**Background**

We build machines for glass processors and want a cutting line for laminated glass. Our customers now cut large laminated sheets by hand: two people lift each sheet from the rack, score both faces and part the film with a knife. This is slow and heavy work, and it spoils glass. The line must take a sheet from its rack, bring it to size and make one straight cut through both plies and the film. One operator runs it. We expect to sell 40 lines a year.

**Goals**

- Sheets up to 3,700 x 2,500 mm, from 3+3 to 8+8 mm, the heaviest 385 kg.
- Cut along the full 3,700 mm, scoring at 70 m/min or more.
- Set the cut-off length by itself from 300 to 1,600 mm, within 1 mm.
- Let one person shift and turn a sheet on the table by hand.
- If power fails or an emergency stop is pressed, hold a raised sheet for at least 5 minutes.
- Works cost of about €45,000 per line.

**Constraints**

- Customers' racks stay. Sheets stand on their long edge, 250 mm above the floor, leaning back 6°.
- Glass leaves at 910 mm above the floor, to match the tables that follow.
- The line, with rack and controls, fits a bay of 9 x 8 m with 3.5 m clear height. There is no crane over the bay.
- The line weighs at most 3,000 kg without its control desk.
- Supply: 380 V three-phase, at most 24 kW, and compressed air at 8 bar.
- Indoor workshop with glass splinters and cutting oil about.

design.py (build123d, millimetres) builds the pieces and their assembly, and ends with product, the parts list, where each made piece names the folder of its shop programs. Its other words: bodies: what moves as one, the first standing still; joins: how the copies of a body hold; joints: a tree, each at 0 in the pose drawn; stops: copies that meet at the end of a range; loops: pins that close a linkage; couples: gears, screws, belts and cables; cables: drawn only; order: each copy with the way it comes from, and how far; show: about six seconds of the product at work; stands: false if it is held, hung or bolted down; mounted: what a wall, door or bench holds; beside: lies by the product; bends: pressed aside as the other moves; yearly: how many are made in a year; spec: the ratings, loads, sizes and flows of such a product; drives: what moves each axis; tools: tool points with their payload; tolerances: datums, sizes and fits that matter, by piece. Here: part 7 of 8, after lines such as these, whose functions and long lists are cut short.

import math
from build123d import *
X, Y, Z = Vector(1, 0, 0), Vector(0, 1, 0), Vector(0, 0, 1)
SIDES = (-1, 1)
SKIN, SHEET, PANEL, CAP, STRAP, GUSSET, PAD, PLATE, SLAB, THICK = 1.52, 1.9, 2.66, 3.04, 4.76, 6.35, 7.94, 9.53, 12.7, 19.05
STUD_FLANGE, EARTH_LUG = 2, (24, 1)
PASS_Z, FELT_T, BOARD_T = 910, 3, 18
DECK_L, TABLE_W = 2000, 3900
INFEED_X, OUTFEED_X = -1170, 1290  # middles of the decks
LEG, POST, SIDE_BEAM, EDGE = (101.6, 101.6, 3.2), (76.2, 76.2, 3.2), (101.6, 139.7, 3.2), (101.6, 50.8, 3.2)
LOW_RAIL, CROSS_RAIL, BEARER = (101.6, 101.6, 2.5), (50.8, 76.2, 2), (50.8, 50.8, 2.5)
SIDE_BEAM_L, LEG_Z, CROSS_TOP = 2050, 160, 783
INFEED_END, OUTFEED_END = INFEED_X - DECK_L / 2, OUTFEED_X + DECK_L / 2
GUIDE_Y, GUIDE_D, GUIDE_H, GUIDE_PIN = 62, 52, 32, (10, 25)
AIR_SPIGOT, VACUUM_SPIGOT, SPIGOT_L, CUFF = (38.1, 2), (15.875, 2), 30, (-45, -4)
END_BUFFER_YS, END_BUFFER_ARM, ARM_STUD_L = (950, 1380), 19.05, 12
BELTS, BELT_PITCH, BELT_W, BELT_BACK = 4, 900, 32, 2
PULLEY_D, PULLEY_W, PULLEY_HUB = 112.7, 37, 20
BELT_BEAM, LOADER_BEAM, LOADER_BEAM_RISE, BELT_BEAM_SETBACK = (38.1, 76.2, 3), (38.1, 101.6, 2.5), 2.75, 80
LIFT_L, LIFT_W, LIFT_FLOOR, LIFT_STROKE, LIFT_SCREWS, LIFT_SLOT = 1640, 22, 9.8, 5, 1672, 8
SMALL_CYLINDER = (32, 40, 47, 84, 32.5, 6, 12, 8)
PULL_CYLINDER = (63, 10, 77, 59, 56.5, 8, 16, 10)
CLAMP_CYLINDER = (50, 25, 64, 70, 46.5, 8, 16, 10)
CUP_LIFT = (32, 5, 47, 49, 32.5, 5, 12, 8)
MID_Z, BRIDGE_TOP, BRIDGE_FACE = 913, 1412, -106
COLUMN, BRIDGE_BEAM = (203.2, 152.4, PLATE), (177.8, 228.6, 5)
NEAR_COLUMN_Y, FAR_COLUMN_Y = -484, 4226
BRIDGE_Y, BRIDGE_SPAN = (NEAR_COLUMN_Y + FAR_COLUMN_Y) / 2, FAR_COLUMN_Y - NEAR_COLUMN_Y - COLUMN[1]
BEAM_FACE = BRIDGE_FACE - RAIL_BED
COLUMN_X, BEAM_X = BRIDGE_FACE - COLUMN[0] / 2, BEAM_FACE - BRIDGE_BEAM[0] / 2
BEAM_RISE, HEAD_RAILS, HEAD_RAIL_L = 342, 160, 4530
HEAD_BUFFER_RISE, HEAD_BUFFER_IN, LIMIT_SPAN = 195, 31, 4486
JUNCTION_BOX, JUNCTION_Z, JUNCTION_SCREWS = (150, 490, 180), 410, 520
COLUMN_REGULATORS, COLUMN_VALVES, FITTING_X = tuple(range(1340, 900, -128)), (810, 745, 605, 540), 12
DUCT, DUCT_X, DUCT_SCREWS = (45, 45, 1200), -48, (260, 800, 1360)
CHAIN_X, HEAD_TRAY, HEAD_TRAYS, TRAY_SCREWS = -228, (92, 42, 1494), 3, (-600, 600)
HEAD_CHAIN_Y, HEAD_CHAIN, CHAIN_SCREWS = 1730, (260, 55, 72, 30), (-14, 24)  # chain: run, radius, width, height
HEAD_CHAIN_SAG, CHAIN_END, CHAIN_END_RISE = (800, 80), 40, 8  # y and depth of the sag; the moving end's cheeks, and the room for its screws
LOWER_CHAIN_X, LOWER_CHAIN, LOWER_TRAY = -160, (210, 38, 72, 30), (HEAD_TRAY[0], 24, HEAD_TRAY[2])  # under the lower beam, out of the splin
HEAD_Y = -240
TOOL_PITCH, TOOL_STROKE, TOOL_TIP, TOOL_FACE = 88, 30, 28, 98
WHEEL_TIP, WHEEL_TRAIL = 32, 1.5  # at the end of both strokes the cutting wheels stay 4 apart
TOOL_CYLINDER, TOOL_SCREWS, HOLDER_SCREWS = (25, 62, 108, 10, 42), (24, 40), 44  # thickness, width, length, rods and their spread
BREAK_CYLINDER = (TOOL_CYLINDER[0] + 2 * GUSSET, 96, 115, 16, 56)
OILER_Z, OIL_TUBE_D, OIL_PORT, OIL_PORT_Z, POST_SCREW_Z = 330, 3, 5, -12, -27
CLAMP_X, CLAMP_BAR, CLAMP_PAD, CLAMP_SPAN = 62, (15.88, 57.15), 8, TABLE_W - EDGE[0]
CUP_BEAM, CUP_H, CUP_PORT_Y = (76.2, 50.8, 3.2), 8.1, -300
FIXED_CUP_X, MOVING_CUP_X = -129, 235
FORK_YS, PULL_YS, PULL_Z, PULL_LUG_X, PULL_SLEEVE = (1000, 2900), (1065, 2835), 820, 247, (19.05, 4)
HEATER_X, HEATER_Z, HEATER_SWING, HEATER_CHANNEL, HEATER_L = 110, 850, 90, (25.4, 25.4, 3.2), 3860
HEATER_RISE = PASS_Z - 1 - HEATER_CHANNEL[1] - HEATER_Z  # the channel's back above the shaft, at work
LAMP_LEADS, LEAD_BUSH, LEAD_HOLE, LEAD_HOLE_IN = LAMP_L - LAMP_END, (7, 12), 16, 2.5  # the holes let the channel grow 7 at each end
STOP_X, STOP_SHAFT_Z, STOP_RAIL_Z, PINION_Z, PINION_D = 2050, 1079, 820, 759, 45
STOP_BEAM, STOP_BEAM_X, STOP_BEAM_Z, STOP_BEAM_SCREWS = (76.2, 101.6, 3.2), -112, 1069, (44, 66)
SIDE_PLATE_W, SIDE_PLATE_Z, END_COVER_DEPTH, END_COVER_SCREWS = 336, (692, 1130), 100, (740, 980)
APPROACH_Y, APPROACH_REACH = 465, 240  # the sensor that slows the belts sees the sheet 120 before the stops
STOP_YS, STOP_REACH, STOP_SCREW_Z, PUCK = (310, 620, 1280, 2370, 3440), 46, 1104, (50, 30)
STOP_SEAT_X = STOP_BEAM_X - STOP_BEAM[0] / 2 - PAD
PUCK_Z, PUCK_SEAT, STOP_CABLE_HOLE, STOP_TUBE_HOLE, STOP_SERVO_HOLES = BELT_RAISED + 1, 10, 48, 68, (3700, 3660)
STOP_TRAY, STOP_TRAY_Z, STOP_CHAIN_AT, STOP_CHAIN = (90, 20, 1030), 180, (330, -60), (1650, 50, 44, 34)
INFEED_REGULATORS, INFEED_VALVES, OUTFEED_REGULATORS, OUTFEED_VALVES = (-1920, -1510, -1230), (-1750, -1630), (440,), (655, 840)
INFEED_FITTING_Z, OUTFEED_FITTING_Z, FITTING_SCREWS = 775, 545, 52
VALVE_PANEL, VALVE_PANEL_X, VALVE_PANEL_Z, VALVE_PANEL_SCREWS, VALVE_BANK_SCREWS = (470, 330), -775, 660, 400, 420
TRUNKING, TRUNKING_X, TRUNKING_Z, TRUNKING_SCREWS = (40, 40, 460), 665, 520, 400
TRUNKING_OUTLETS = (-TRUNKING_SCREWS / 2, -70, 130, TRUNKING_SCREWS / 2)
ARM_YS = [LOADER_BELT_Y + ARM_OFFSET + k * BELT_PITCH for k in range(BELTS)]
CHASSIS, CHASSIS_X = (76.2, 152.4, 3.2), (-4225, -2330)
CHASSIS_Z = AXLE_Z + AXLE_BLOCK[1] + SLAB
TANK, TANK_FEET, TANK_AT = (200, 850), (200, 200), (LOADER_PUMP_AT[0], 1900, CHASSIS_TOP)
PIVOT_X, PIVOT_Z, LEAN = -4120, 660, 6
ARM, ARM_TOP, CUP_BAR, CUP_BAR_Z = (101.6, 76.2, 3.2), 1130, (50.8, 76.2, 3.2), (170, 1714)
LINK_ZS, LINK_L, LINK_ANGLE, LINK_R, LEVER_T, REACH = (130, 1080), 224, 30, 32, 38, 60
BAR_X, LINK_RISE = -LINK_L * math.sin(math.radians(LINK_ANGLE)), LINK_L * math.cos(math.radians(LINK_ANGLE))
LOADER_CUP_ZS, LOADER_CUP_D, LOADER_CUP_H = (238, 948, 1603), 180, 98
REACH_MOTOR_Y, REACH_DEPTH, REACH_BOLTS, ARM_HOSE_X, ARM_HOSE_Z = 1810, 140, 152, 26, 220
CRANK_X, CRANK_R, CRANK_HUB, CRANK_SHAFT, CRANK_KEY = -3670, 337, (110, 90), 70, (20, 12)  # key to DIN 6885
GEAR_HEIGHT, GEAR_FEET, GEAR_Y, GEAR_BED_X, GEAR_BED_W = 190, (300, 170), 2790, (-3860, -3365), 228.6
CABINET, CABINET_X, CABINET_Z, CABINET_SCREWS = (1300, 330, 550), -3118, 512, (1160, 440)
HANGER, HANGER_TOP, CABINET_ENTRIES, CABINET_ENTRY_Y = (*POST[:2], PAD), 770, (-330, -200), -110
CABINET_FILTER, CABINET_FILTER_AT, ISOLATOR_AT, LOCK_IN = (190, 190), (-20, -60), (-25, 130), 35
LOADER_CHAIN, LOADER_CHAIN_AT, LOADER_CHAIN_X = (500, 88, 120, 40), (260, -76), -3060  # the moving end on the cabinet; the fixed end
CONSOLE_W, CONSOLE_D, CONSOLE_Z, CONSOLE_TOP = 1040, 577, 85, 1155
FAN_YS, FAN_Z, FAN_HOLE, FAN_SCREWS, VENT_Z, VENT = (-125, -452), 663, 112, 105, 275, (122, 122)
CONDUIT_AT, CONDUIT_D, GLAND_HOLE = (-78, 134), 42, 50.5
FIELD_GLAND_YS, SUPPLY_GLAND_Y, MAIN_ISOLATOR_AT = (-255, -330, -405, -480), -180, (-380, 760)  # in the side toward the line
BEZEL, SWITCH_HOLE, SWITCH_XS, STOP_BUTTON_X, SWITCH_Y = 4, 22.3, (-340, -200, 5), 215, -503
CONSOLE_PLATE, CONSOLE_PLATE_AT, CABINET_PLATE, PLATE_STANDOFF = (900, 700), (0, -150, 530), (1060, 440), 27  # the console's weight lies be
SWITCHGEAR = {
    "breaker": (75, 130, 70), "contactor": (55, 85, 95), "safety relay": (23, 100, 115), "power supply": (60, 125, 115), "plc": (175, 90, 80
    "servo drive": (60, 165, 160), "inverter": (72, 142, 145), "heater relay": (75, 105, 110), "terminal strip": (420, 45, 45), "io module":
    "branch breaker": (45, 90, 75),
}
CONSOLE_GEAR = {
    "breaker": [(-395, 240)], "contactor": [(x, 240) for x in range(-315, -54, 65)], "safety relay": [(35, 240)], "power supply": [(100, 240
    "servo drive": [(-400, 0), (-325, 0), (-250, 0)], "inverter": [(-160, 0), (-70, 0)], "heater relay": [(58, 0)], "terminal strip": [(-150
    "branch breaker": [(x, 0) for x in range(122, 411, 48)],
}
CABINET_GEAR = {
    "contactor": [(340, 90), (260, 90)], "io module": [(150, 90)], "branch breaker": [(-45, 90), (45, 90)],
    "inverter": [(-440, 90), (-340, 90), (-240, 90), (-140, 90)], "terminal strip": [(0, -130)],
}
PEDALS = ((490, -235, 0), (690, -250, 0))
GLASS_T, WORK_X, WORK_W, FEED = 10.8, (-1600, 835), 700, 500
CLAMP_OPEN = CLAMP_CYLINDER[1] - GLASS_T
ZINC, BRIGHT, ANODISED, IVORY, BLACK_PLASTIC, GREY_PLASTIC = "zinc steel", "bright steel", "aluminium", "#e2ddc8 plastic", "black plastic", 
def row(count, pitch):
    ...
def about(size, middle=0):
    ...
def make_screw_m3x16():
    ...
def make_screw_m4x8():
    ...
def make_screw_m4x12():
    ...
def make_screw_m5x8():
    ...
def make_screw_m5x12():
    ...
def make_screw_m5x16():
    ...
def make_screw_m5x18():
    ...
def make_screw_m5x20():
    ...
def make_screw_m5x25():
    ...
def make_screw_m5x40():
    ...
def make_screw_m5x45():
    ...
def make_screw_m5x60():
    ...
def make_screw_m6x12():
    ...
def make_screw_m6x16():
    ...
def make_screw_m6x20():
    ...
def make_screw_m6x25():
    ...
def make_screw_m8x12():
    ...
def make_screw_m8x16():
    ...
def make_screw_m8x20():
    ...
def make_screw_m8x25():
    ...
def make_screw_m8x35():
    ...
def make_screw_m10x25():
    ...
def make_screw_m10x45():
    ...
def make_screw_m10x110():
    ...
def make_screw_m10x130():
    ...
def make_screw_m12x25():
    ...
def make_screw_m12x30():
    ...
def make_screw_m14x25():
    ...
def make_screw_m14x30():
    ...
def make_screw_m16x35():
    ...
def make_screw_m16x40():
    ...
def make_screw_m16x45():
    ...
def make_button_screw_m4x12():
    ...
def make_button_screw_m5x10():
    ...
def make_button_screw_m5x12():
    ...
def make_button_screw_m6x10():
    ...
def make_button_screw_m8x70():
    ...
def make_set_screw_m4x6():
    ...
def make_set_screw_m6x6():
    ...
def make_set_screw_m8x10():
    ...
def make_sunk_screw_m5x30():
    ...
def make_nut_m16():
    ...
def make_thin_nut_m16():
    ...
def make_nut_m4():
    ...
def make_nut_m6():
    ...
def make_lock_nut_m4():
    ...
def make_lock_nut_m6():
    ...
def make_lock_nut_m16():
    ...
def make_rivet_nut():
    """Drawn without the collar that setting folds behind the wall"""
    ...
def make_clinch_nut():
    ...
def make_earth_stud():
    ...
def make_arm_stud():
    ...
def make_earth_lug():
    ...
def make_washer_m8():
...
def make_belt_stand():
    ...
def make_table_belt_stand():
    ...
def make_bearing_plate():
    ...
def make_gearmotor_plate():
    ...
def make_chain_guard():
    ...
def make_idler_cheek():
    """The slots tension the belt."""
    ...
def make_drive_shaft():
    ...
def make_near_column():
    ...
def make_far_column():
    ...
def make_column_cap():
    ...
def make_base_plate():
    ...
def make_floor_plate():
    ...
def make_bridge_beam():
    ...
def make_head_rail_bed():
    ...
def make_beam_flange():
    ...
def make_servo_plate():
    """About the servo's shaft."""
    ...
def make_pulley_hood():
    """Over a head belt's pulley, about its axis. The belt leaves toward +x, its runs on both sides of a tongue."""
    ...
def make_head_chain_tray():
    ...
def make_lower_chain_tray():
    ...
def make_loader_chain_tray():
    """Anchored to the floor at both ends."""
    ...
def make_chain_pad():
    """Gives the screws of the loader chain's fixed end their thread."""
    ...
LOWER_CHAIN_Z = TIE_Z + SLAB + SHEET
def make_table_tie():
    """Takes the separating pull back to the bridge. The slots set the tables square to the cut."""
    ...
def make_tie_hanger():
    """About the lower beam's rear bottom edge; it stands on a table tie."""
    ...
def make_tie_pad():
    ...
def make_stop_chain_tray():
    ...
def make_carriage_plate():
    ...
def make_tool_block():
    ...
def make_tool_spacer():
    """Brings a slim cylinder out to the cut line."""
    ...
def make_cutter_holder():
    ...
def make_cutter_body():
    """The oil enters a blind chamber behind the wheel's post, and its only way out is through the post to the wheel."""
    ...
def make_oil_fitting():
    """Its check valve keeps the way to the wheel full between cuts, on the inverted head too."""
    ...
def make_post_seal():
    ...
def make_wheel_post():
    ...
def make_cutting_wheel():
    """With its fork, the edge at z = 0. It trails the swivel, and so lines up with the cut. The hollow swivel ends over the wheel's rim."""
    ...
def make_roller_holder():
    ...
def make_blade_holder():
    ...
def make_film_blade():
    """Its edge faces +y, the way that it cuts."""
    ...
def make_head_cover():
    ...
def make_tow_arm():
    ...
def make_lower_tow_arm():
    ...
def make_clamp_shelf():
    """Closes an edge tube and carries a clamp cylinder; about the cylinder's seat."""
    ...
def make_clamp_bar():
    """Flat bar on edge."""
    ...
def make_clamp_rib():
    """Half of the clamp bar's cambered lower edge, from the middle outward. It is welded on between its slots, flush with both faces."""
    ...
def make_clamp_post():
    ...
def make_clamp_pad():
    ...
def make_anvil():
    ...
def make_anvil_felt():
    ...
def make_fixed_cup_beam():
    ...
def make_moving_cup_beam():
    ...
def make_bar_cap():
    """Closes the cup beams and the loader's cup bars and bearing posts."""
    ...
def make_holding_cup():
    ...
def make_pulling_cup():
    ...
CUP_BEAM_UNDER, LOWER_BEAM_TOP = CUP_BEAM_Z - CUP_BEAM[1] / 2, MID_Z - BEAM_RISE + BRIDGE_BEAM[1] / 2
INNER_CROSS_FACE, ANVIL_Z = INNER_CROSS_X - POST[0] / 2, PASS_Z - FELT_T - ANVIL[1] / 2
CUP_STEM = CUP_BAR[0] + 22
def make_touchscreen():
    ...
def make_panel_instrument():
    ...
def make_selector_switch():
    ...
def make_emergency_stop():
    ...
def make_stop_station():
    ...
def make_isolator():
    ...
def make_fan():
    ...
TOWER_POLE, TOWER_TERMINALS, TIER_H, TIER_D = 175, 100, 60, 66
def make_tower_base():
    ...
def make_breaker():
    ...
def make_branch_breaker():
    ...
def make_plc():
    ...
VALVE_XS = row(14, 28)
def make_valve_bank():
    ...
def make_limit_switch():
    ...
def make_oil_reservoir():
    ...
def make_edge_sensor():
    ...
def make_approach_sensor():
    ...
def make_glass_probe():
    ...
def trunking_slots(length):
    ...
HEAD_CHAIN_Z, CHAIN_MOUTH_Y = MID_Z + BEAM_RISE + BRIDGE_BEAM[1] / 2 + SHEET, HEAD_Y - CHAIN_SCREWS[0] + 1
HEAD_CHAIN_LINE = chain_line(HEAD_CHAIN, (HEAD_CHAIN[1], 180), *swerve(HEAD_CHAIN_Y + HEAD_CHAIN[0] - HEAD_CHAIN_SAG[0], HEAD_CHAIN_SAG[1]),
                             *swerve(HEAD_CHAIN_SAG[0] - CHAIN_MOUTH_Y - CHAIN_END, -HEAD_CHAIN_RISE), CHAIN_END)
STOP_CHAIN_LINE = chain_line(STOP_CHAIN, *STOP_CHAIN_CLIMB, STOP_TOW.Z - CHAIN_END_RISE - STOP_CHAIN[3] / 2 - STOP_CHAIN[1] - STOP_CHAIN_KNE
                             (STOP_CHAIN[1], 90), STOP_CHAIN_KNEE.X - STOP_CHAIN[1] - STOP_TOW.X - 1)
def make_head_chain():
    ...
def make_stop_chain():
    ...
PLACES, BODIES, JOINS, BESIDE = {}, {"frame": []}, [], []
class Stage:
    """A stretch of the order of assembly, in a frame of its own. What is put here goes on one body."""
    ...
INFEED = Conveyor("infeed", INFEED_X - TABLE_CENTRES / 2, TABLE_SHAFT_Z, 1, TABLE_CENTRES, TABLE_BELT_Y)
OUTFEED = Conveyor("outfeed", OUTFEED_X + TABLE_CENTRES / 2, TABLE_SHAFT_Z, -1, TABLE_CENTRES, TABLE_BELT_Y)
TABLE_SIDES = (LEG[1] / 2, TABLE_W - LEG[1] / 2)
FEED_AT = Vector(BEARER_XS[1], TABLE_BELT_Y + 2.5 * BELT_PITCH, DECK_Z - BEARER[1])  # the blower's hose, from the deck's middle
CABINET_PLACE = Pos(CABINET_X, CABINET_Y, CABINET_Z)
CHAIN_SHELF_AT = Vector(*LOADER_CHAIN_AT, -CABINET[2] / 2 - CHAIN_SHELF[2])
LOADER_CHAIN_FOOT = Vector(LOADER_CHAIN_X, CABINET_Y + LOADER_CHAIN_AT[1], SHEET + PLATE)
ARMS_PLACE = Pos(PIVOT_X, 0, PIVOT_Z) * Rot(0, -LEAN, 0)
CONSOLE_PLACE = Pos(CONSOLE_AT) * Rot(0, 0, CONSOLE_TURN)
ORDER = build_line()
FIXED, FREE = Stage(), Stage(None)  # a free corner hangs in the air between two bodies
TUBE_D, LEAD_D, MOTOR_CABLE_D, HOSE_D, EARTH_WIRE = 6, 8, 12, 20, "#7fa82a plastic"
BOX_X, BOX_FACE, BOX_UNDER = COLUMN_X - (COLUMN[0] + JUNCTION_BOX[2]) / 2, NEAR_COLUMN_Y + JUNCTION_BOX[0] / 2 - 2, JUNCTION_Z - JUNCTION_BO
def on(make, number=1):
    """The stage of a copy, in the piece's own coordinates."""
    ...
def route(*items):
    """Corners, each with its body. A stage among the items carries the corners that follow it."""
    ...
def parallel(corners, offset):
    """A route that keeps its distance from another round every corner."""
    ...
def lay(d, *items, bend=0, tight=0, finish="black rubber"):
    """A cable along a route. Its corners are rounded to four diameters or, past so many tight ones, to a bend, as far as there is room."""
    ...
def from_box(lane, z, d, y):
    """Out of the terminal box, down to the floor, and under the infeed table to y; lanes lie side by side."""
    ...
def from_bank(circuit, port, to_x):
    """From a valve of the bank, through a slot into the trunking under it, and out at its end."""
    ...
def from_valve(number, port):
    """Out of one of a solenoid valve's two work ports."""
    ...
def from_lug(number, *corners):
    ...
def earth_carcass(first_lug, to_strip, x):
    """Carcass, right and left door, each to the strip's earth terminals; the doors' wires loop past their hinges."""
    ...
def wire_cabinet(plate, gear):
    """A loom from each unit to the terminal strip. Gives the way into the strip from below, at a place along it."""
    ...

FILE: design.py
def wire_console():
    desk, plc = FIXED.at(CONSOLE_PLACE), on(make_plc)
    to_strip = wire_cabinet(desk.at(Pos(CONSOLE_PLATE_AT)), CONSOLE_GEAR)
    units = [(make_panel_instrument, 1, 70), (make_touchscreen, 1, 40), (make_panel_instrument, 2, 70), (make_emergency_stop, 1, 44)]
    units += [(make_selector_switch, k + 1, 44) for k in range(len(SWITCH_XS))]
    for (make, number, depth), x in zip(units, row(len(units), 20)):
        lay(TUBE_D, on(make, number), (0, 0, -depth), (0, 0, -depth - 45), plc, (x, -200, 0), (x, -SWITCHGEAR["plc"][2], 0), finish=GREY_PLASTIC)
    lay(TUBE_D, on(make_tower_base), (0, 0, TOWER_TERMINALS), (0, 0, -150), plc, (60, -24, 120), (60, -24, SWITCHGEAR["plc"][1] / 2), finish=GREY_PLASTIC)
    for k in range(len(FAN_YS)):
        lay(4, on(make_fan, k + 1), (0, 0, 38), (0, 0, 56), desk, (58 - CONSOLE_W / 2, -200, 220), to_strip(-200 + 10 * k), finish=GREY_PLASTIC)
    earth_carcass(9, to_strip, 160)
    wall, floor, front = -CONSOLE_W / 2, CONDUIT_D / 2, CONSOLE_PLATE_AT[1] - PLATE_STANDOFF - 30
    for k, z in enumerate(row(3, MOTOR_CABLE_D)):
        lay(MOTOR_CABLE_D, desk, (wall + 40, CONDUIT_AT[0], CONDUIT_AT[1] + z), (wall + 140, CONDUIT_AT[0], CONDUIT_AT[1] + z), (wall + 220, front, CONDUIT_AT[1] + z), to_strip(60 - 60 * k))
    lay(CONDUIT_D, desk, (wall + 40, *CONDUIT_AT), (wall - 170, *CONDUIT_AT), FIXED, (-905, -2290, floor), (-935, -1150, floor), (-620, -830, floor), (214, -680, floor),
        (214, 230, floor), (-500, 230, floor), (-500, -60, floor), (BOX_X, -220, 240), (BOX_X, BOX_FACE, 240), bend=130)
    z = CONDUIT_AT[1]
    for k, y in enumerate(FIELD_GLAND_YS):
        entry = Vector(BOX_X - 52 + 104 * (k // 2), 2 * NEAR_COLUMN_Y - BOX_FACE, 215 + 70 * (k % 2))
        lay(CONDUIT_D, desk, (-wall - 40, y, z), (110 - wall, y, z), FIXED, entry - Y * 190, entry, bend=130)
        lay(HOSE_D, desk, (-wall - 40, y, z), (30 - 50 * k, y, z), to_strip(180 - 50 * k))
    lay(CONDUIT_D, desk, (-wall - 40, SUPPLY_GLAND_Y, z), (130 - wall, SUPPLY_GLAND_Y, z), FIXED, (-1150, -500, floor), (-1150, 200, floor), bend=130)
    isolator = on(make_isolator, 2)
    lay(HOSE_D, desk, (-wall - 40, SUPPLY_GLAND_Y, z), (-wall - 130, SUPPLY_GLAND_Y, z), (-wall - 130, MAIN_ISOLATOR_AT[0], 330), isolator, (0, 0, -130), (0, 0, -44))
    lay(MOTOR_CABLE_D, isolator, (0, 0, -44), (0, 0, -200), on(make_breaker), (0, -160, 55), (0, -42, 55), finish=GREY_PLASTIC)


def to_tool(make, number, port):
    """Into a twin-rod cylinder: port 1 drives it out, port 0 back."""
    length = (BREAK_CYLINDER if make is make_breaker_cylinder else TOOL_CYLINDER)[2]
    return route(on(make, number), (0, 30 * port - 15, 185), (0, 30 * port - 15, length + 24))


def in_chain(make, line, start, end, count):
    """Corners along a chain's centre line, between two lengths from its fixed end."""
    return route(on(make), *[line @ ((start + (end - start) * k / count) / line.length) for k in range(count + 1)])

def wire_bridge():
    """Regulators 1 and 2 hold the cutters back. The others feed the proportional valves: one drives both cutters, one feeds the breakers' solenoid valves."""
    x, y = COLUMN_X + FITTING_X, NEAR_COLUMN_Y - COLUMN[1] / 2 - 24
    duct = Vector(COLUMN_X + DUCT_X - 6, y, 0)
    upper_valve, cutting, lower_valve, breaking = COLUMN_VALVES

    def slot(z):
        return min((DUCT_SCREWS[1] + at for at in trunking_slots(DUCT[2])), key=lambda at: abs(at - z))

    def into(z):
        return route(duct + Z * slot(z - 5), (x - 19, y, slot(z - 5)))

    def out_of(z, port=0):
        level, out = (slot(z - 82), -42) if z in COLUMN_REGULATORS else (slot(z + 56 + 14 * port), 0) if z in COLUMN_VALVES[::2] else (slot(z - 56), 0)
        return route((x + 19, y, z - 14 * port), (x + 80, y, z - 14 * port), (x + 80, y + out, level), (x, y + out, level), duct + Y * 4 + Z * level)

    foot = route((BOX_X, y - 120, 140), duct + Z * 140)
    riser = route((BOX_X, 2 * NEAR_COLUMN_Y - BOX_FACE, 420), (BOX_X, y - 90, 420), foot)
    from_table = route((-515, y - 90, 420), foot)
    lay(HOSE_D, riser, duct + Z * 240)
    for z in COLUMN_VALVES:
        lay(4, riser, duct + Z * slot(z + 19), (x - (13 if z in COLUMN_VALVES[::2] else 19), y, slot(z + 19)))
    for z in COLUMN_REGULATORS:
        lay(LEAD_D, on(make_valve_bank), (200, 60, 14), (260, 60, 14), from_table, into(z))
    for source, valve in ((COLUMN_REGULATORS[2], cutting), (COLUMN_REGULATORS[3], breaking), (breaking, upper_valve), (breaking, lower_valve)):
        lay(TUBE_D, out_of(source), into(valve))

    behind = FAR_COLUMN_Y + 144
    for k, s in enumerate((1, -1)):
        for n, (plug, d) in enumerate(((170, MOTOR_CABLE_D), (230, LEAD_D))):
            lane = 2 * k + n
            lay(d, from_box(lane, 200 + 20 * lane, d, behind), (-380 - 18 * lane, behind, 60), on(make_head_servo, k + 1), (plug, 0, -274 - 18 * lane), (plug, 0, -110))
        level, z, face, back = MID_Z + s * BEAM_RISE, MID_Z + s * 150, BEAM_FACE + 4, COLUMN_X - COLUMN[0] / 2 - 4 - 6 * k
        (near, far), switches = about(BRIDGE_SPAN - 8, BRIDGE_Y), about(LIMIT_SPAN + 26, BRIDGE_Y)
        lay(4, (face, switches[0], level), (face, near, level), (face, near, z), (back, near, z), (back, NEAR_COLUMN_Y + 40, z), (back, NEAR_COLUMN_Y + 40, 2 * JUNCTION_Z - BOX_UNDER))
        lay(4, from_box(4 + k, 280 + 10 * k, 4, far), (back, far, 220), (back, far, z), (face, far, z), (face, far, level), (face, switches[1], level))
    lay(4, on(make_earth_lug), (EARTH_LUG[0], 0, 3), (322 - JUNCTION_BOX[1] / 2, 0, 3), finish=EARTH_WIRE)

    run, radius, _, height = HEAD_CHAIN
    level, turn, top = HEAD_CHAIN_Z + height / 2, HEAD_CHAIN_Y + run + radius, HEAD_CHAIN_Z + (HEAD_CHAIN_LINE @ 1).Z
    free = run + math.pi * radius
    sag = in_chain(make_head_chain, HEAD_CHAIN_LINE, free + 100, free + turn - radius - HEAD_CHAIN_SAG[0] - 50, 5)
    trunk = route((CHAIN_X, y + 60, BRIDGE_TOP + 14), (CHAIN_X, -390, BRIDGE_TOP + 14), (CHAIN_X, -200, level), (CHAIN_X, turn, level), (CHAIN_X, turn, level + 2 * radius), sag,
                  FREE, (CHAIN_X, 400, sag[-1][1].Z), (CHAIN_X, 200, top), Stage("upper head"), (CHAIN_X, CHAIN_MOUTH_Y, top), (CHAIN_X, HEAD_Y - 75, top), (-90, HEAD_Y - 75, top))
    lines = [(route(from_bank("film blade", port, -515), from_table, duct + Z * 240), to_tool(make_tool_cylinder, 2, port)) for port in (1, 0)]
    lines += [(out_of(z), to_tool(make_tool_cylinder, 1, port)) for z, port in ((cutting, 1), (COLUMN_REGULATORS[0], 0))]
    lines += [(route(riser, duct + Z * 240), route(on(make_tool_cylinder), (0, 0, 185), (0, 0, TOOL_CYLINDER[2] + 12)))]  # reed switches and edge sensor
    lines += [(out_of(upper_valve, port), to_tool(make_breaker_cylinder, 1, port)) for port in (1, 0)]
    for k, ((source, way_in), across_chain) in enumerate(zip(lines, row(len(lines), 7))):
        lane, rise = parallel(trunk, X * across_chain), duct + Vector(14 - 8 * (k % 3), 8 * (k // 3) - 8, BRIDGE_TOP + 24)
        lay(TUBE_D, source, rise, lane, Stage("upper head"), (-20, lane[-1][1].Y, top), way_in, bend=radius, tight=len(source))
    lay(4, on(make_tool_cylinder), (0, 0, 200), (0, 0, 170), on(make_edge_sensor), (-100, 0, 12), (-18, 0, 12))
    for number, cylinder in ((1, 1), (2, 3)):
        beside, pot = TOOL_CYLINDER[1] / 2 + 4.5, on(make_oil_reservoir, number)
        lay(4, pot, (19, 28, 17), (50, 28, 17), to_tool(make_tool_cylinder, cylinder, 1))
        outlet = route(pot, (0, -35, 17), (0, -60, 17), *[(-45, -60, 17)] * (number - 1))
        lay(OIL_TUBE_D, outlet, on(make_cutter_body, number), (0, beside, 170), (0, beside, OIL_PORT_Z), on(make_oil_fitting, number), (0, 0, 6), finish="clear")
    run, radius, _, height = LOWER_CHAIN
    lower, x, level, turn = Stage("lower head"), LOWER_CHAIN_X, LOWER_CHAIN_Z + height / 2, HEAD_CHAIN_Y + run + radius - 2
    top = level + 2 * radius
    feed = route(duct + Z * 145, (-200, y - 60, 145), (-50, y - 20, 175), (-50, -385, level + 45), (x, -385, level + 45))
    trunk = route((x, -300, level), (x, turn, level), (x, turn, top), lower, (x, HEAD_Y - 60, top), (-90, HEAD_Y - 60, top))
    lines = [(out_of(z), to_tool(make_tool_cylinder, 3, port)) for port, z in enumerate((COLUMN_REGULATORS[1], cutting))]
    lines += [(riser[:-1], route(on(make_tool_cylinder, 3), (0, 0, 185), (0, 0, TOOL_CYLINDER[2] + 12)))]
    lines += [(out_of(lower_valve, port), to_tool(make_breaker_cylinder, 2, port)) for port in (0, 1)]
    for (source, way_in), across_chain in zip(lines, row(len(lines), 9)):
        lane = parallel(trunk, X * across_chain)
        lay(TUBE_D, source, feed, lane, lower, (-10, lane[-1][1].Y, top), way_in, bend=radius, tight=len(source))


def to_ports(make, number, size, side):
    """The ways into a compact cylinder's two ports, coming along its x from a side."""
    face = -size[2] / 2 - 12
    return [route(on(make, number), (side, face - 32, z), (0, face - 32, z), (0, face, z)) for z in (10, size[3] - 10)]


def wire_tables():
    for k, deck_x in enumerate((INFEED_X, OUTFEED_X)):
        motor, blower, floor = on(make_belt_gearmotor, k + 1), on(make_blower, k + 1), MOTOR_CABLE_D / 2
        x, y, z = motor.point((0, -100, -205))
        lay(MOTOR_CABLE_D, from_box(8 + k, 370 + 20 * k, MOTOR_CABLE_D, 1100 + 20 * k), (x, 1100 + 20 * k, floor), (x, y, floor), (x, y, z))
        x, y, z = blower.point((-240, 51, 305))
        lay(MOTOR_CABLE_D, from_box(10 + k, 410 + 20 * k, MOTOR_CABLE_D, 1140 + 20 * k), (x, 1140 + 20 * k, floor), (x, y, floor), (x, y, z), blower, (-38, 51, 305))
        x, y, z = blower.point((math.copysign(55, -deck_x), -340, 42))
        feed = FEED_AT + X * deck_x
        lay(42, (x, y + 190, z), (x, y, z), (feed.X, y, z), (feed.X, feed.Y, 400), feed + Z * CUFF[0])
        x, y, _ = on(make_earth_lug, k + 2).point((0, 0, 3))
        lay(4, from_box(19 + k, 620 + 10 * k, 4, y + 500), (x, y + 500, 2), (x, y, 140), from_lug(k + 2)[::-1], finish=EARTH_WIRE)
    x, y, z = on(make_vacuum_pump).point((220, -48, 175))
    lay(MOTOR_CABLE_D, from_box(12, 450, MOTOR_CABLE_D, y), (x, y, floor), (x, y, z), on(make_vacuum_pump), (38, -48, 175))
    x, y, z = on(make_vacuum_pump).point((0, 100, 195))
    port_y, port_z = TABLE_W / 2 + CUP_PORT_Y, CUP_BEAM_UNDER + CUFF[0]
    lay(4, from_box(7, 350, 4, y), (x + 230, y, 2), (x + 230, y, z - 13), on(make_vacuum_pump), (56, 100, 182))
    lay(HOSE_D, (x, y, z), (x, y, 600), (MOVING_CUP_X, port_y, 600), Stage("pulling cups"), (MOVING_CUP_X, port_y, port_z))
    lay(HOSE_D, (x, y, z + 30), (200, port_y, z + 30), (200, port_y, 200), (-304, port_y, 200), (-304, port_y, 726), (FIXED_CUP_X, port_y, 726), Stage("holding cups"), (FIXED_CUP_X, port_y, port_z))

    heater = Stage("heater", Pos(HEATER_X, TABLE_W / 2, HEATER_Z) * Rot(0, -HEATER_SWING, 0) * Pos(-HEATER_X, 0, HEATER_RISE))
    lay(28, (BOX_X - 30, -500, BOX_UNDER), (BOX_X - 30, -500, 60), (-130, -510, 30), (110, -580, 30), (180, -400, 30), (70, -170, 30), (205, -24, 60), (212, -24, 220), (285, -24, 560), (175, -24, 690), (175, 90, 760))
    # The lamp's leads leave by the channel's back and run to its pivot's axis, where they only twist
    bush_z, conduit_end = HEATER_CHANNEL[2] - LEAD_BUSH[1], Vector(175, 90, 760)
    for s in SIDES:
        end, turn = s * LAMP_LEADS / 2, s * (LAMP_LEADS / 2 - 70)
        y, cleats = TABLE_W / 2 + turn - s * 50, Vector(INNER_CROSS_FACE - 3, 0, CROSS_TOP - POST[1] - 3)
        to_axis = route(heater, (0, turn, -HEATER_RISE), (HEATER_X, turn, -HEATER_RISE), FIXED, (HEATER_X, y, HEATER_Z), (conduit_end.X, y, 790))
        along_table = [cleats + Y * y, cleats + Y * 180] * (s > 0)
        lay(5, heater, (0, end, bush_z), (0, end, -HEATER_RISE), to_axis, FIXED, *along_table, conduit_end + X * 3 * s, finish="white silicone")
        if s < 0:
            lay(4, from_lug(4)[:1], on(make_earth_lug, 4), (40, 0, 3), parallel(to_axis, Y * 6), FIXED, conduit_end + Z * 6, finish=EARTH_WIRE)
    for k, y in enumerate(TABLE_SIDES):
        x, lane = INFEED_END - 40, 150 + 3600 * k
        lay(TUBE_D, from_box(21 + k, 640 + 7 * k, TUBE_D, lane), (x, lane, TUBE_D / 2), (x, y, 200), on(make_stop_station, k + 1), (0, -16, 32))
    for x in VALVE_XS:
        lay(4, on(make_valve_bank), (x, 90, 56), (x, 90, 76), (x + 8, 128, 76), (x + 14, 128, 30))
    lay(MOTOR_CABLE_D, on(make_valve_bank), (-190, 128, 24), (270, 128, 24), FIXED, (BOX_X - 70, -200, 600), (BOX_X - 70, BOX_FACE, 600))
    z = INFEED_FITTING_Z
    for k, x in enumerate(INFEED_VALVES):
        lay(TUBE_D, (x, -18, z + 30), (x, -18, z + 90), (x - 110, -60, z + 90), (x - 110, -60, z - 20 - 8 * k), (VALVE_PANEL_X - 260, -60, z - 20 - 8 * k), on(make_valve_bank), (-190, 128, 24), bend=50)
    z = OUTFEED_FITTING_Z
    for k, x in enumerate(OUTFEED_VALVES):
        lane = 324 + 8 * k
        lay(TUBE_D, from_box(13, 465 + 10 * k, TUBE_D, lane), (x + 50, lane, TUBE_D / 2), (x + 50, lane, 450), (x + 50, 24, 450), (x + 50, 24, z + 19), (x + 13, 24, z + 19))
    for k, at in enumerate(PEDALS):
        back = Vector(at) + Vector(0, 100, 20)
        lay(14, from_box(14 + k, 490 + 20 * k, 14, 350 + 20 * k), (630 + 120 * k, 350 + 20 * k, 7), (630 + 120 * k, 40, 7), back + Y * 60, back, bend=120)


def pipe_tables():
    """The works air passes the first regulator (8 bar) and the dump valve beside it to the bank. The infeed's other regulators set the two tables' lift rails, the outfeed's the separation."""
    (main, infeed_lift, outfeed_lift), (dump, lift_valve), z = INFEED_REGULATORS, INFEED_VALVES, INFEED_FITTING_Z
    lay(10, (main - 19, -24, z), (main - 70, -24, z), (main - 90, -24, 480), (main - 40, -24, 5), (main - 40, 300, 5))
    for left, right in ((main, dump), (lift_valve, infeed_lift)):
        lay(10, (left + 19, -18, z), (right - 19, -18, z))
    header = route((dump + 19, -18, z), (dump + 60, -18, z), (dump + 80, -18, z - 95))
    lay(10, header, (outfeed_lift + 90, -18, z - 95), on(make_valve_bank), (-250, 40, 14), (-200, 40, 14))
    for x in (infeed_lift, outfeed_lift):
        lay(LEAD_D, header, (x + 80, -18, z - 95), (x + 80, -18, z), (x + 19, -18, z))
    for number, y in enumerate((None, TABLE_W + 17), 1):
        for port, way_in in enumerate(to_ports(make_clamp_cylinder, number, CLAMP_CYLINDER, (450 - CLAMP_X) * (2 * number - 3))):
            lay(TUBE_D, from_bank("infeed clamp", port, -450), *[(-450, y, TRUNKING_Z - 7 * port)] * (number - 1), way_in)

    for number in (1, 2):
        for port, way_in in enumerate(to_ports(make_cup_lift_cylinder, number, CUP_LIFT, 0)):
            mouth = way_in[1][1]
            lay(TUBE_D, from_bank("holding cups", port, -430), (-430, mouth.Y, TRUNKING_Z - 7 * port), (-430, mouth.Y, mouth.Z), way_in[1:])
    across_line = route((-480, -34, 240), (240, -34, 240))
    (regulator,), (pull_valve, lift_valve), y, z = OUTFEED_REGULATORS, OUTFEED_VALVES, TABLE_SIDES[0], OUTFEED_FITTING_Z
    lay(10, on(make_valve_bank), (200, 40, 14), (295, 40, 14), across_line, FIXED, (300, -12, 500), (regulator - 60, -12, z), (regulator - 19, 20, z), bend=90)
    lay(LEAD_D, (regulator + 19, 20, z), (regulator + 40, 20, z), ((regulator + pull_valve) / 2, 20, z + 50), (pull_valve - 40, 20, z), (pull_valve - 19, 20, z), bend=100)
    lay(LEAD_D, (outfeed_lift - 19, -24, INFEED_FITTING_Z), (outfeed_lift - 70, -24, INFEED_FITTING_Z), (outfeed_lift - 70, -34, 240), across_line[1:], (400, -20, 470), (lift_valve + 80, -20, 470),
        (lift_valve + 80, 20, z), (lift_valve + 19, 20, z))
    for conveyor, valve, level in ((INFEED, 4, 680), (OUTFEED, 6, 660)):
        source, ports = from_valve(valve, 1), [FIXED.at(place) for place in conveyor.belts]
        start, (end_x, _, high) = source[-1][1], ports[0].point((66, 0, 20))
        for belt in ports:
            belt_y = belt.point()[1]
            under_arms = [(end_x, y + along, high + rise) for y in END_BUFFER_YS if conveyor is OUTFEED and y < belt_y for along, rise in ((-45, 11), (-18, -10), (18, -10), (45, 11))]
            lay(4, source, (start.X, start.Y, level), (start.X, 150, level), (end_x, 150, level), (end_x, 150, high + 11), *under_arms, (end_x, belt_y - 42, high + 11), (end_x, belt_y - 20, high), belt,
                (66, 0, 20), (66, 0, (BELT_BEAM[1] + LIFT_FLOOR) / 2 + 1), (BELT_BEAM_SETBACK + 1, 0, (BELT_BEAM[1] + LIFT_FLOOR) / 2 + 1))

    inside = LEG_Z + LOW_RAIL[1] + 14

    def banked(circuit, ways_in):
        return [(route(from_bank(circuit, port, -480), across_line, (380, -34, inside), (380, y, inside)), way_in) for port, way_in in enumerate(ways_in)]

    def pulled(number):
        ways_in = to_ports(make_pull_cylinder, number, PULL_CYLINDER, 110)
        return [(route(from_valve(5, port), (TRUNKING_X - 14 * port, -29, inside), (TRUNKING_X - 14 * port, y, inside)), way_in) for port, way_in in enumerate(ways_in)]

    swing = [route(on(make_heater_actuator), (x, -160, -45), (x, -34, -45)) for x in (40, 55)]
    outlets = [TRUNKING_X + x for x in TRUNKING_OUTLETS[:3]] + [975]
    loads = (
        ((outlets[0], PULL_YS[0] - 200, 490), pulled(1)),
        ((outlets[1], PULL_YS[0] - 200, 490), banked("pulling cups", to_ports(make_cup_lift_cylinder, 3, CUP_LIFT, 60))),
        ((outlets[2], PULL_YS[1] - 200, 490), pulled(2) + banked("pulling cups", to_ports(make_cup_lift_cylinder, 4, CUP_LIFT, -60))),
        ((640, 3200, 490), banked("heater", swing)),
    )
    for x, (end, tubes) in zip(outlets, loads):
        lay(25, (x, y, inside + 26), (x, y, end[2]), end)
        for k, (source, way_in) in enumerate(tubes):
            first = way_in[0][1]
            lay(TUBE_D, source, (x, y, inside), (x, y, end[2] - 58), Vector(x, y, end[2]) + (Vector(end) - Vector(x, y, end[2])).normalized() * 58, end, (first.X, first.Y, end[2] + 7 * k), way_in)


def wire_stop_beam():
    run, _, _, height = STOP_CHAIN
    x, y = STOP_CHAIN_AT
    level, gantry, beam_x = STOP_TRAY_Z + SHEET + height / 2, Stage("stop beam"), STOP_X + STOP_BEAM_X
    top = STOP_BEAM_Z + STOP_BEAM[1] / 2
    climb = in_chain(make_stop_chain, STOP_CHAIN_LINE, run, STOP_CHAIN_LINE.length - 15, 16)
    trunk = route((x - 90, y, level), climb, gantry, (beam_x, y - 15, climb[-1][1].Z), (beam_x, y - 20, SIDE_PLATE_Z[0] + 40), (beam_x, y - 35, STOP_BEAM_Z), (beam_x, 100, STOP_BEAM_Z))
    offsets = (Y * 10, Y * -10, Z * 7, Z * -7)
    for k, (plug, d) in enumerate(((170, 10), (230, LEAD_D))):
        out = (beam_x, STOP_SERVO_HOLES[k])
        lay(d, from_box(16 + k, 530 + 20 * k, d, 290 + 14 * k), (150 - 14 * k, 290 + 14 * k, 60), (150 - 14 * k, y + offsets[k].Y, level), parallel(trunk, offsets[k]), gantry,
            (*out, STOP_BEAM_Z), (*out, top + 60), on(make_stop_servo), (plug, -100, -190), (plug, 0, -190), (plug, 0, -110))
    for k, offset in enumerate(offsets[2:]):
        lay(TUBE_D, from_bank("stops", k, -500 + 8 * k), (-500 + 8 * k, y, level + offset.Z), parallel(trunk, offset), gantry, (beam_x + offset.Z, STOP_YS[-1] - STOP_TUBE_HOLE, STOP_BEAM_Z))
    y = STOP_YS[1] - STOP_TUBE_HOLE - 4
    lay(4, from_box(23, 595, 4, 276), (164, 276, 60), (164, STOP_CHAIN_AT[1], level), trunk, gantry, (beam_x, y, STOP_BEAM_Z), (beam_x, y, top + 20), (beam_x - 48, APPROACH_Y, top + 20),
        on(make_approach_sensor), (0, -48, 24), (0, -13, 24))
    for number, y in enumerate(STOP_YS, 1):
        for s, way_in in zip(SIDES, to_ports(make_stop_cylinder, number, SMALL_CYLINDER, 0)):
            x, port = beam_x + 4 * s, way_in[1][1]
            lay(TUBE_D, gantry, (x, y - STOP_TUBE_HOLE, STOP_BEAM_Z), (x, y - STOP_TUBE_HOLE, top + 40 + 4 * s), (port.X - 5 - 5 * s, port.Y, top + 40 + 4 * s), way_in[1:], bend=30)


def wire_loader():
    trolley, arms = Stage("loader travel"), Stage("loader tilt", ARMS_PLACE)
    box = trolley.at(CABINET_PLACE)
    to_strip = wire_cabinet(box, CABINET_GEAR)
    earth_carcass(6, to_strip, 160)
    hinge_side = (CABINET[0] / 2 - 90, 190 - CABINET[1], ISOLATOR_AT[1])
    lay(MOTOR_CABLE_D, on(make_isolator), (0, 6, -44), (0, 6, -90), (150, 6, -90), box, hinge_side, (*hinge_side[:2], 220),
        on(make_branch_breaker, 2), (0, -110, 130), (0, -20, 130), (0, -20, SWITCHGEAR["branch breaker"][1] / 2), finish=GREY_PLASTIC)
    run, radius, _, height = LOADER_CHAIN
    bottom, chain, foot = -CABINET[2] / 2, CHAIN_SHELF_AT + Z * height / 2, LOADER_CHAIN_FOOT + Z * height / 2
    turn = foot + X * (run + radius)
    supply = route(box, (CABINET_ENTRIES[1], CABINET_ENTRY_Y, bottom + 40), (CABINET_ENTRIES[1], CABINET_ENTRY_Y, bottom - 120), chain - X * 200, chain + X * 60,
                   FIXED, turn + Z * 2 * radius, turn, foot - X * 300)
    for k, (d, aside, z) in enumerate(((HOSE_D, -6, 575), (LEAD_D, 10, 607))):
        x, y = foot.X - 420 + 20 * k, 330 - 20 * k
        lay(d, to_strip(40)[::-1] * k, parallel(supply, Y * aside), (x, foot.Y + aside, d / 2), (x, y, d / 2), from_box(18 + 6 * k, z, d, y)[::-1], bend=radius, tight=3 * k)
    lay(MOTOR_CABLE_D, box, (CABINET_ENTRIES[1], CABINET_ENTRY_Y, bottom + 40), (CABINET_ENTRIES[1], hinge_side[1], -60), (*hinge_side[:2], -60), hinge_side,
        on(make_isolator), (150, -6, -100), (0, -6, -100), (0, -6, -44))
    under, tank, end = CHASSIS_Z - 90, on(make_vacuum_tank), TANK[1] / 2 + 30
    motors = (
        route(trolley, on(make_travel_gearmotor), (192, 45, -240), (192, 45, -150)),
        route(trolley, (-3250, 702, under), on(make_vacuum_pump, 2), (311, -48, 175), (38, -48, 175)),
        route(trolley, (-3250, 850, under), on(make_vacuum_pump, 2), (311, 100, 182), (56, 100, 182)),
        route(trolley, (-3250, TANK_AT[1] + end - 15, under), tank, (311, end - 15, TANK_AXIS), (20, end - 15, TANK_AXIS)),
        route(trolley, on(make_earth_lug, 5), (CHASSIS_Z + CHASSIS[1] / 2 - under, 0, 3), (EARTH_LUG[0], 0, 3)),
        route(trolley, (-2650, 1850, under), (-2650, 1850, 420), on(make_belt_gearmotor, 3), (0, -180, -205), (0, -100, -205)),
        route(trolley, (-3250, 2400, under), (-3250, 2440, CHASSIS_Z - 15), on(make_limit_switch, 5), (-85, 0, 15), (-18, 0, 15)),
        route(trolley, (CRANK_X + 376, 2300, under), (CRANK_X + 376, 2420, CHASSIS_Z - 12), (CRANK_X + 376, GEAR_Y, CHASSIS_Z - 12), on(make_tilt_gearmotor), (376, 0, -90)),
        route(trolley, (-3880, 1450, under), (-3880, 1450, 480), arms, (100, 1450, 0), (100, 1450, 200), on(make_reach_gearmotor), REACH_TERMINALS - Z * 90, REACH_TERMINALS),
        route(trolley, (-3860, 1400, under), (-3860, 1400, 480), arms, (100, 1400, 0), (100, 1400, 260), on(make_glass_probe), (-70, 54, 20), (-70, 0, 36), (-16, 0, 36)),
    )
    for k, (d, way) in enumerate(zip((10, 10, 4, 4, 4, 10, 4, 10, 10, TUBE_D), motors)):
        gland = Vector(CABINET_ENTRIES[0], CABINET_ENTRY_Y, 0) + Vector(13, 0, 0).rotate(Axis.Z, 360 * k / len(motors))
        lane = Vector(CABINET_X + gland.X, 540, under)
        lay(d, to_strip(-160 + 16 * k)[::-1], box, gland + Z * (bottom + 60), gland + Z * (under - CABINET_Z), trolley, lane, way)
    lay(HOSE_D, on(make_vacuum_pump, 2), (0, 100, 195), (0, 100, 280), (0, 300, 280), tank, (0, -end - 120, TANK_AXIS), (0, -end, TANK_AXIS))
    x, y, z = tank.point((0, end, TANK_AXIS))
    for k, arm_y in enumerate(ARM_YS, 1):
        bar, back = arms.at(Pos(BAR_X, arm_y, 0), f"cup bar {k}"), ARM[0] / 2
        lay(10, trolley, (x, y, z), (x, y + 70, z), (-3900 - 12 * k, y + 70, z), (-3900 - 12 * k, arm_y, 480), arms, (back + 45, arm_y, 0), (back + 45, arm_y, ARM_HOSE_Z),
            (0, arm_y, ARM_HOSE_Z), (ARM_HOSE_X, arm_y, LINK_ZS[1] - 100), (ARM_HOSE_X, arm_y, ARM_TOP + 40), bar, (90, 0, LOADER_CUP_ZS[-1]), (CUP_STEM - CUP_BAR[0] / 2, 0, LOADER_CUP_ZS[-1]))
        for low, high in zip(LOADER_CUP_ZS, LOADER_CUP_ZS[1:]):
            lay(10, bar, (-CUP_BAR[0] / 2 - 16, 0, low + 17), (-CUP_BAR[0] / 2 - 16, 0, high - 17))


for wire in (wire_console, wire_bridge, wire_tables, pipe_tables, wire_stop_beam, wire_loader):
    wire()

# One cycle: fetch a sheet, feed it and creep to the stops, find its edges, score, break each ply, heat, pull and cut the film.
ON_GLASS, UNDER_GLASS = MID_Z - PASS_Z - GLASS_T, PASS_Z - MID_Z  # a tool's stroke to the glass, less its tip's distance from the middle
SCAN_END, INSIDE, CREEP = 4130, 4, 40
FROM_EDGE, TO_EDGE = about(WORK_W - 2 * INSIDE, GUIDE_Y + (GUIDE_D + WORK_W) / 2 - HEAD_Y)
AT_SIZE = WORK_X[1] + FEED - (STOP_X + STOP_SEAT_X - STOP_REACH - PUCK[0] / 2)
PICK, PEELED = 493, 45  # the cups touch the stack; folding back lifts the sheet off the rack
LIFTS, PUCKS = [body for body in BODIES if "belt lift" in body], [f"stop {k + 1}" for k in range(len(STOP_YS))]
HEADS, CUTTERS, CUP_ROWS = ("upper head", "lower head"), ("upper cutter", "lower cutter"), ("holding cups", "pulling cups")


def all_at(joints, value):
    return dict.fromkeys(joints, value)


def fed(length):
    return all_at(("loader belts", "infeed belts", "outfeed belts"), math.degrees(length / (PULLEY_D / 2 + BELT_BACK))) | all_at(("work sheet", "cut piece"), length)


SHOW = [{"move": move, "seconds": seconds} for move, seconds in (
    ({"loader travel": PICK, "loader tilt": 0, "loader reach": REACH, "stop beam": AT_SIZE, "infeed clamp": CLAMP_OPEN}, 0.9),
    ({"loader tilt": 0, "loader reach": PEELED}, 0.2),
    ({"loader travel": 0}, 0.5),
    ({"loader tilt": 90 + LEAN, "loader reach": PEELED}, 1),
    ({"loader tilt": 90 + LEAN, "loader reach": 0} | all_at(LIFTS, LIFT_STROKE), 0.3),
    (fed(FEED - CREEP), 0.5),
    (fed(FEED), 0.3),
    (all_at(LIFTS, 0) | {"infeed clamp": 0} | all_at(CUP_ROWS, CUP_LIFT[1]), 0.2),
    (all_at(HEADS, SCAN_END) | all_at(PUCKS, SMALL_CYLINDER[1]), 0.8),
    (all_at(HEADS, FROM_EDGE), 0.7),
    ({"upper cutter": WHEEL_TIP + ON_GLASS, "lower cutter": WHEEL_TIP + UNDER_GLASS}, 0.1),
    (all_at(HEADS, TO_EDGE), 0.4),
    (all_at(CUTTERS, 0), 0.1),
    ({"upper head": TO_EDGE + TOOL_PITCH}, 0.1),
    ({"upper breaker": TOOL_TIP + ON_GLASS}, 0.1),
    ({"upper head": FROM_EDGE + TOOL_PITCH, "lower head": FROM_EDGE - TOOL_PITCH}, 0.4),
    ({"upper breaker": 0, "lower breaker": TOOL_TIP + UNDER_GLASS}, 0.1),
    ({"upper head": 0, "lower head": TO_EDGE - TOOL_PITCH}, 0.4),
    ({"lower breaker": 0}, 0.1),
    ({"lower head": 0}, 0.3),
    ({"heater": HEATER_SWING}, 0.3),
    ({"separation": PULL_CYLINDER[1], "cut piece": FEED + PULL_CYLINDER[1]}, 0.2),
    ({"heater": 0, "film blade": TOOL_STROKE}, 0.2),
    ({"upper head": TO_EDGE, "loader tilt": 0, "loader reach": 0, "stop beam": 0}, 1),
)]


def copies(make):
    piece = make()
    return [place * piece for place in PLACES[make]]


if __name__ == "__main__":
    assembly = Compound(children=[
        *copies(make_screw_m3x16),  # Screw M3x16
        *copies(make_screw_m4x8),  # Screw M4x8
        *copies(make_screw_m4x12),  # Screw M4x12
        *copies(make_screw_m5x8),  # Screw M5x8
        *copies(make_screw_m5x12),  # Screw M5x12
        *copies(make_screw_m5x16),  # Screw M5x16
        *copies(make_screw_m5x18),  # Screw M5x18
        *copies(make_screw_m5x20),  # Screw M5x20
        *copies(make_screw_m5x25),  # Screw M5x25
        *copies(make_screw_m5x40),  # Screw M5x40
        *copies(make_screw_m5x45),  # Screw M5x45
        *copies(make_screw_m5x60),  # Screw M5x60
        *copies(make_screw_m6x12),  # Screw M6x12
        *copies(make_screw_m6x16),  # Screw M6x16
        *copies(make_screw_m6x20),  # Screw M6x20
        *copies(make_screw_m6x25),  # Screw M6x25
        *copies(make_screw_m8x12),  # Screw M8x12
        *copies(make_screw_m8x16),  # Screw M8x16

        *copies(make_screw_m8x20),  # Screw M8x20
        *copies(make_screw_m8x25),  # Screw M8x25
        *copies(make_screw_m8x35),  # Screw M8x35
        *copies(make_screw_m10x25),  # Screw M10x25
        *copies(make_screw_m10x45),  # Screw M10x45
        *copies(make_screw_m10x110),  # Screw M10x110
        *copies(make_screw_m10x130),  # Screw M10x130
        *copies(make_screw_m12x25),  # Screw M12x25
        *copies(make_screw_m12x30),  # Screw M12x30
        *copies(make_screw_m14x25),  # Screw M14x25
        *copies(make_screw_m14x30),  # Screw M14x30
        *copies(make_screw_m16x35),  # Screw M16x35
        *copies(make_screw_m16x40),  # Screw M16x40
        *copies(make_screw_m16x45),  # Screw M16x45
        *copies(make_button_screw_m4x12),  # Button screw M4x12
        *copies(make_button_screw_m5x10),  # Button screw M5x10
        *copies(make_button_screw_m5x12),  # Button screw M5x12
        *copies(make_button_screw_m6x10),  # Button screw M6x10
        *copies(make_button_screw_m8x70),  # Button screw M8x70
        *copies(make_set_screw_m4x6),  # Set screw M4x6
        *copies(make_set_screw_m6x6),  # Set screw M6x6
        *copies(make_set_screw_m8x10),  # Set screw M8x10
        *copies(make_sunk_screw_m5x30),  # Sunk screw M5x30
        *copies(make_nut_m16),  # Nut M16
        *copies(make_thin_nut_m16),  # Thin nut M16
        *copies(make_nut_m4),  # Nut M4
        *copies(make_nut_m6),  # Nut M6
        *copies(make_lock_nut_m4),  # Lock nut M4
        *copies(make_lock_nut_m6),  # Lock nut M6
        *copies(make_lock_nut_m16),  # Lock nut M16
        *copies(make_rivet_nut),  # Rivet nut
        *copies(make_clinch_nut),  # Clinch nut
        *copies(make_earth_stud),  # Earth stud
        *copies(make_arm_stud),  # Arm stud
        *copies(make_earth_lug),  # Earth lug
        *copies(make_washer_m8),  # Washer M8
        *copies(make_washer_m12),  # Washer M12
        *copies(make_washer_m14),  # Washer M14
        *copies(make_washer_m16),  # Washer M16
        *copies(make_levelling_stud),  # Levelling stud
        *copies(make_dowel),  # Dowel
        *copies(make_cross_pin),  # Cross pin
        *copies(make_small_cross_pin),  # Small cross pin
        *copies(make_pinion_key),  # Pinion key
        *copies(make_lever_key),  # Lever key
        *copies(make_reach_key),  # Reach key
        *copies(make_guide_pin),  # Guide pin
        *copies(make_lever_pin),  # Lever pin
        *copies(make_link_pin),  # Link pin
        *copies(make_foot),  # Foot
        *copies(make_grommet),  # Grommet
        *copies(make_buffer),  # Buffer
        *copies(make_end_buffer),  # End buffer
        *copies(make_flange_bearing),  # Flange bearing
        *copies(make_flange_bearing_ring),  # Flange bearing ring
        *copies(make_axle_bearing),  # Axle bearing
        *copies(make_axle_bearing_ring),  # Axle bearing ring
        *copies(make_pivot_bearing),  # Pivot bearing
        *copies(make_pivot_bearing_ring),  # Pivot bearing ring
        *copies(make_bearing_outer_ring),  # Bearing outer ring
        *copies(make_bearing_inner_ring),  # Bearing inner ring
        *copies(make_pin_bush),  # Pin bush
        *copies(make_rod_bush),  # Rod bush
        *copies(make_head_rail),  # Head rail
        *copies(make_stop_rail),  # Stop rail
        *copies(make_slide_rail),  # Slide rail
        *copies(make_rail_block),  # Rail block
        *copies(make_belt_pulley),  # Belt pulley
        *copies(make_table_pulley),  # Table pulley
        *copies(make_motor_sprocket),  # Motor sprocket
        *copies(make_shaft_sprocket),  # Shaft sprocket
        *copies(make_servo_pulley),  # Servo pulley
        *copies(make_cross_shaft_pulley),  # Cross shaft pulley
        *copies(make_belt_idler),  # Belt idler
        *copies(make_belt_idler_axle),  # Belt idler axle
        *copies(make_table_idler),  # Table idler
        *copies(make_table_idler_axle),  # Table idler axle
        *copies(make_head_idler),  # Head idler
        *copies(make_head_idler_sleeve),  # Head idler sleeve
        *copies(make_table_belt),  # Table belt
        *copies(make_loader_belt),  # Loader belt
        *copies(make_roller_chain),  # Roller chain
        *copies(make_lift_channel),  # Lift channel
        *copies(make_lift_strip),  # Lift strip
        *copies(make_head_belt),  # Head belt
        *copies(make_stop_belt),  # Stop belt
        *copies(make_belt_clamp),  # Belt clamp
        *copies(make_rack),  # Rack
        *copies(make_pinion),  # Pinion
        *copies(make_belt_gearmotor),  # Belt gearmotor
        *copies(make_belt_gearmotor_shaft),  # Belt gearmotor shaft
        *copies(make_head_servo),  # Head servo
        *copies(make_head_servo_shaft),  # Head servo shaft
        *copies(make_stop_servo),  # Stop servo
        *copies(make_stop_servo_sleeve),  # Stop servo sleeve
        *copies(make_travel_gearmotor),  # Travel gearmotor
        *copies(make_travel_gearmotor_sleeve),  # Travel gearmotor sleeve
        *copies(make_reach_gearmotor),  # Reach gearmotor
        *copies(make_reach_gearmotor_sleeve),  # Reach gearmotor sleeve
        *copies(make_tilt_gearmotor),  # Tilt gearmotor
        *copies(make_tilt_gearmotor_shaft),  # Tilt gearmotor shaft
        *copies(make_clamp_cylinder),  # Clamp cylinder
        *copies(make_clamp_cylinder_rod),  # Clamp cylinder rod
        *copies(make_cup_lift_cylinder),  # Cup lift cylinder
        *copies(make_cup_lift_rod),  # Cup lift rod
        *copies(make_stop_cylinder),  # Stop cylinder
        *copies(make_stop_cylinder_rod),  # Stop cylinder rod
        *copies(make_pull_cylinder),  # Pull cylinder
        *copies(make_pull_cylinder_rod),  # Pull cylinder rod
        *copies(make_tool_cylinder),  # Tool cylinder
        *copies(make_tool_slide),  # Tool slide
        *copies(make_breaker_cylinder),  # Breaker cylinder
        *copies(make_breaker_slide),  # Breaker slide
        *copies(make_break_roller),  # Break roller
        *copies(make_break_roller_ring),  # Break roller ring
        *copies(make_heater_actuator),  # Heater actuator
        *copies(make_heater_actuator_sleeve),  # Heater actuator sleeve
        *copies(make_blower),  # Blower
        *copies(make_vacuum_pump),  # Vacuum pump
        *copies(make_vacuum_tank),  # Vacuum tank
        *copies(make_table_leg),  # Table leg
        *copies(make_corner_leg),  # Corner leg
        *copies(make_corner_leg_cap),  # Corner leg cap
        *copies(make_middle_leg),  # Middle leg
        *copies(make_side_post),  # Side post
        *copies(make_foot_plate),  # Foot plate
        *copies(make_corner_foot_plate),  # Corner foot plate
        *copies(make_infeed_low_rail),  # Infeed low rail
        *copies(make_outfeed_low_rail),  # Outfeed low rail
        *copies(make_tie_rail),  # Tie rail
        *copies(make_cross_beam),  # Cross beam
        *copies(make_cross_rail),  # Cross rail
        *copies(make_infeed_side_beam),  # Infeed side beam
        *copies(make_outfeed_side_beam),  # Outfeed side beam
        *copies(make_stop_rail_bed),  # Stop rail bed
        *copies(make_rack_bed),  # Rack bed
        *copies(make_buffer_lug),  # Buffer lug
        *copies(make_end_buffer_arm),  # End buffer arm
        *copies(make_screw_pad),  # Screw pad
        *copies(make_infeed_edge_tube),  # Infeed edge tube
        *copies(make_outfeed_edge_tube),  # Outfeed edge tube
        *copies(make_side_cap),  # Side cap
        *copies(make_edge_tube_cap),  # Edge tube cap
        *copies(make_valve_panel),  # Valve panel
        *copies(make_blower_bed),  # Blower bed
        *copies(make_pump_bed),  # Pump bed
        *copies(make_tank_bed),  # Tank bed
        *copies(make_near_bearer),  # Near bearer
        *copies(make_middle_bearer),  # Middle bearer
        *copies(make_feed_bearer),  # Feed bearer
        *copies(make_far_bearer),  # Far bearer
        *copies(make_air_spigot),  # Air spigot
        *copies(make_vacuum_spigot),  # Vacuum spigot
        *copies(make_air_cuff),  # Air cuff
        *copies(make_vacuum_cuff),  # Vacuum cuff
        *copies(make_near_board),  # Near board
        *copies(make_middle_board),  # Middle board
        *copies(make_far_board),  # Far board
        *copies(make_near_felt),  # Near felt
        *copies(make_middle_felt),  # Middle felt
        *copies(make_far_felt),  # Far felt
        *copies(make_guide_tab),  # Guide tab
        *copies(make_guide_roller),  # Guide roller
        *copies(make_table_belt_beam),  # Table belt beam
        *copies(make_loader_belt_beam),  # Loader belt beam
        *copies(make_belt_stand),  # Belt stand
        *copies(make_table_belt_stand),  # Table belt stand
        *copies(make_bearing_plate),  # Bearing plate
        *copies(make_gearmotor_plate),  # Gearmotor plate
        *copies(make_chain_guard),  # Chain guard
        *copies(make_idler_cheek),  # Idler cheek
        *copies(make_drive_shaft),  # Drive shaft
        *copies(make_near_column),  # Near column
        *copies(make_far_column),  # Far column
        *copies(make_column_cap),  # Column cap
        *copies(make_base_plate),  # Base plate
        *copies(make_floor_plate),  # Floor plate
        *copies(make_bridge_beam),  # Bridge beam
        *copies(make_head_rail_bed),  # Head rail bed
        *copies(make_beam_flange),  # Beam flange
        *copies(make_servo_plate),  # Servo plate
        *copies(make_pulley_hood),  # Pulley hood
        *copies(make_head_chain_tray),  # Head chain tray
        *copies(make_lower_chain_tray),  # Lower chain tray
        *copies(make_loader_chain_tray),  # Loader chain tray
        *copies(make_chain_pad),  # Chain pad
        *copies(make_table_tie),  # Table tie
        *copies(make_tie_hanger),  # Tie hanger
        *copies(make_tie_pad),  # Tie pad
        *copies(make_stop_chain_tray),  # Stop chain tray
        *copies(make_carriage_plate),  # Carriage plate
        *copies(make_tool_block),  # Tool block
        *copies(make_tool_spacer),  # Tool spacer
        *copies(make_cutter_holder),  # Cutter holder
        *copies(make_cutter_body),  # Cutter body
        *copies(make_oil_fitting),  # Oil fitting
        *copies(make_post_seal),  # Post seal
        *copies(make_wheel_post),  # Wheel post
        *copies(make_cutting_wheel),  # Cutting wheel
        *copies(make_roller_holder),  # Roller holder
        *copies(make_blade_holder),  # Blade holder
        *copies(make_film_blade),  # Film blade
        *copies(make_head_cover),  # Head cover
        *copies(make_tow_arm),  # Tow arm
        *copies(make_lower_tow_arm),  # Lower tow arm
        *copies(make_clamp_shelf),  # Clamp shelf
        *copies(make_clamp_bar),  # Clamp bar
        *copies(make_clamp_rib),  # Clamp rib
        *copies(make_clamp_post),  # Clamp post
        *copies(make_clamp_pad),  # Clamp pad
        *copies(make_anvil),  # Anvil
        *copies(make_anvil_felt),  # Anvil felt
        *copies(make_fixed_cup_beam),  # Fixed cup beam
        *copies(make_moving_cup_beam),  # Moving cup beam
        *copies(make_bar_cap),  # Bar cap
        *copies(make_holding_cup),  # Holding cup
        *copies(make_pulling_cup),  # Pulling cup
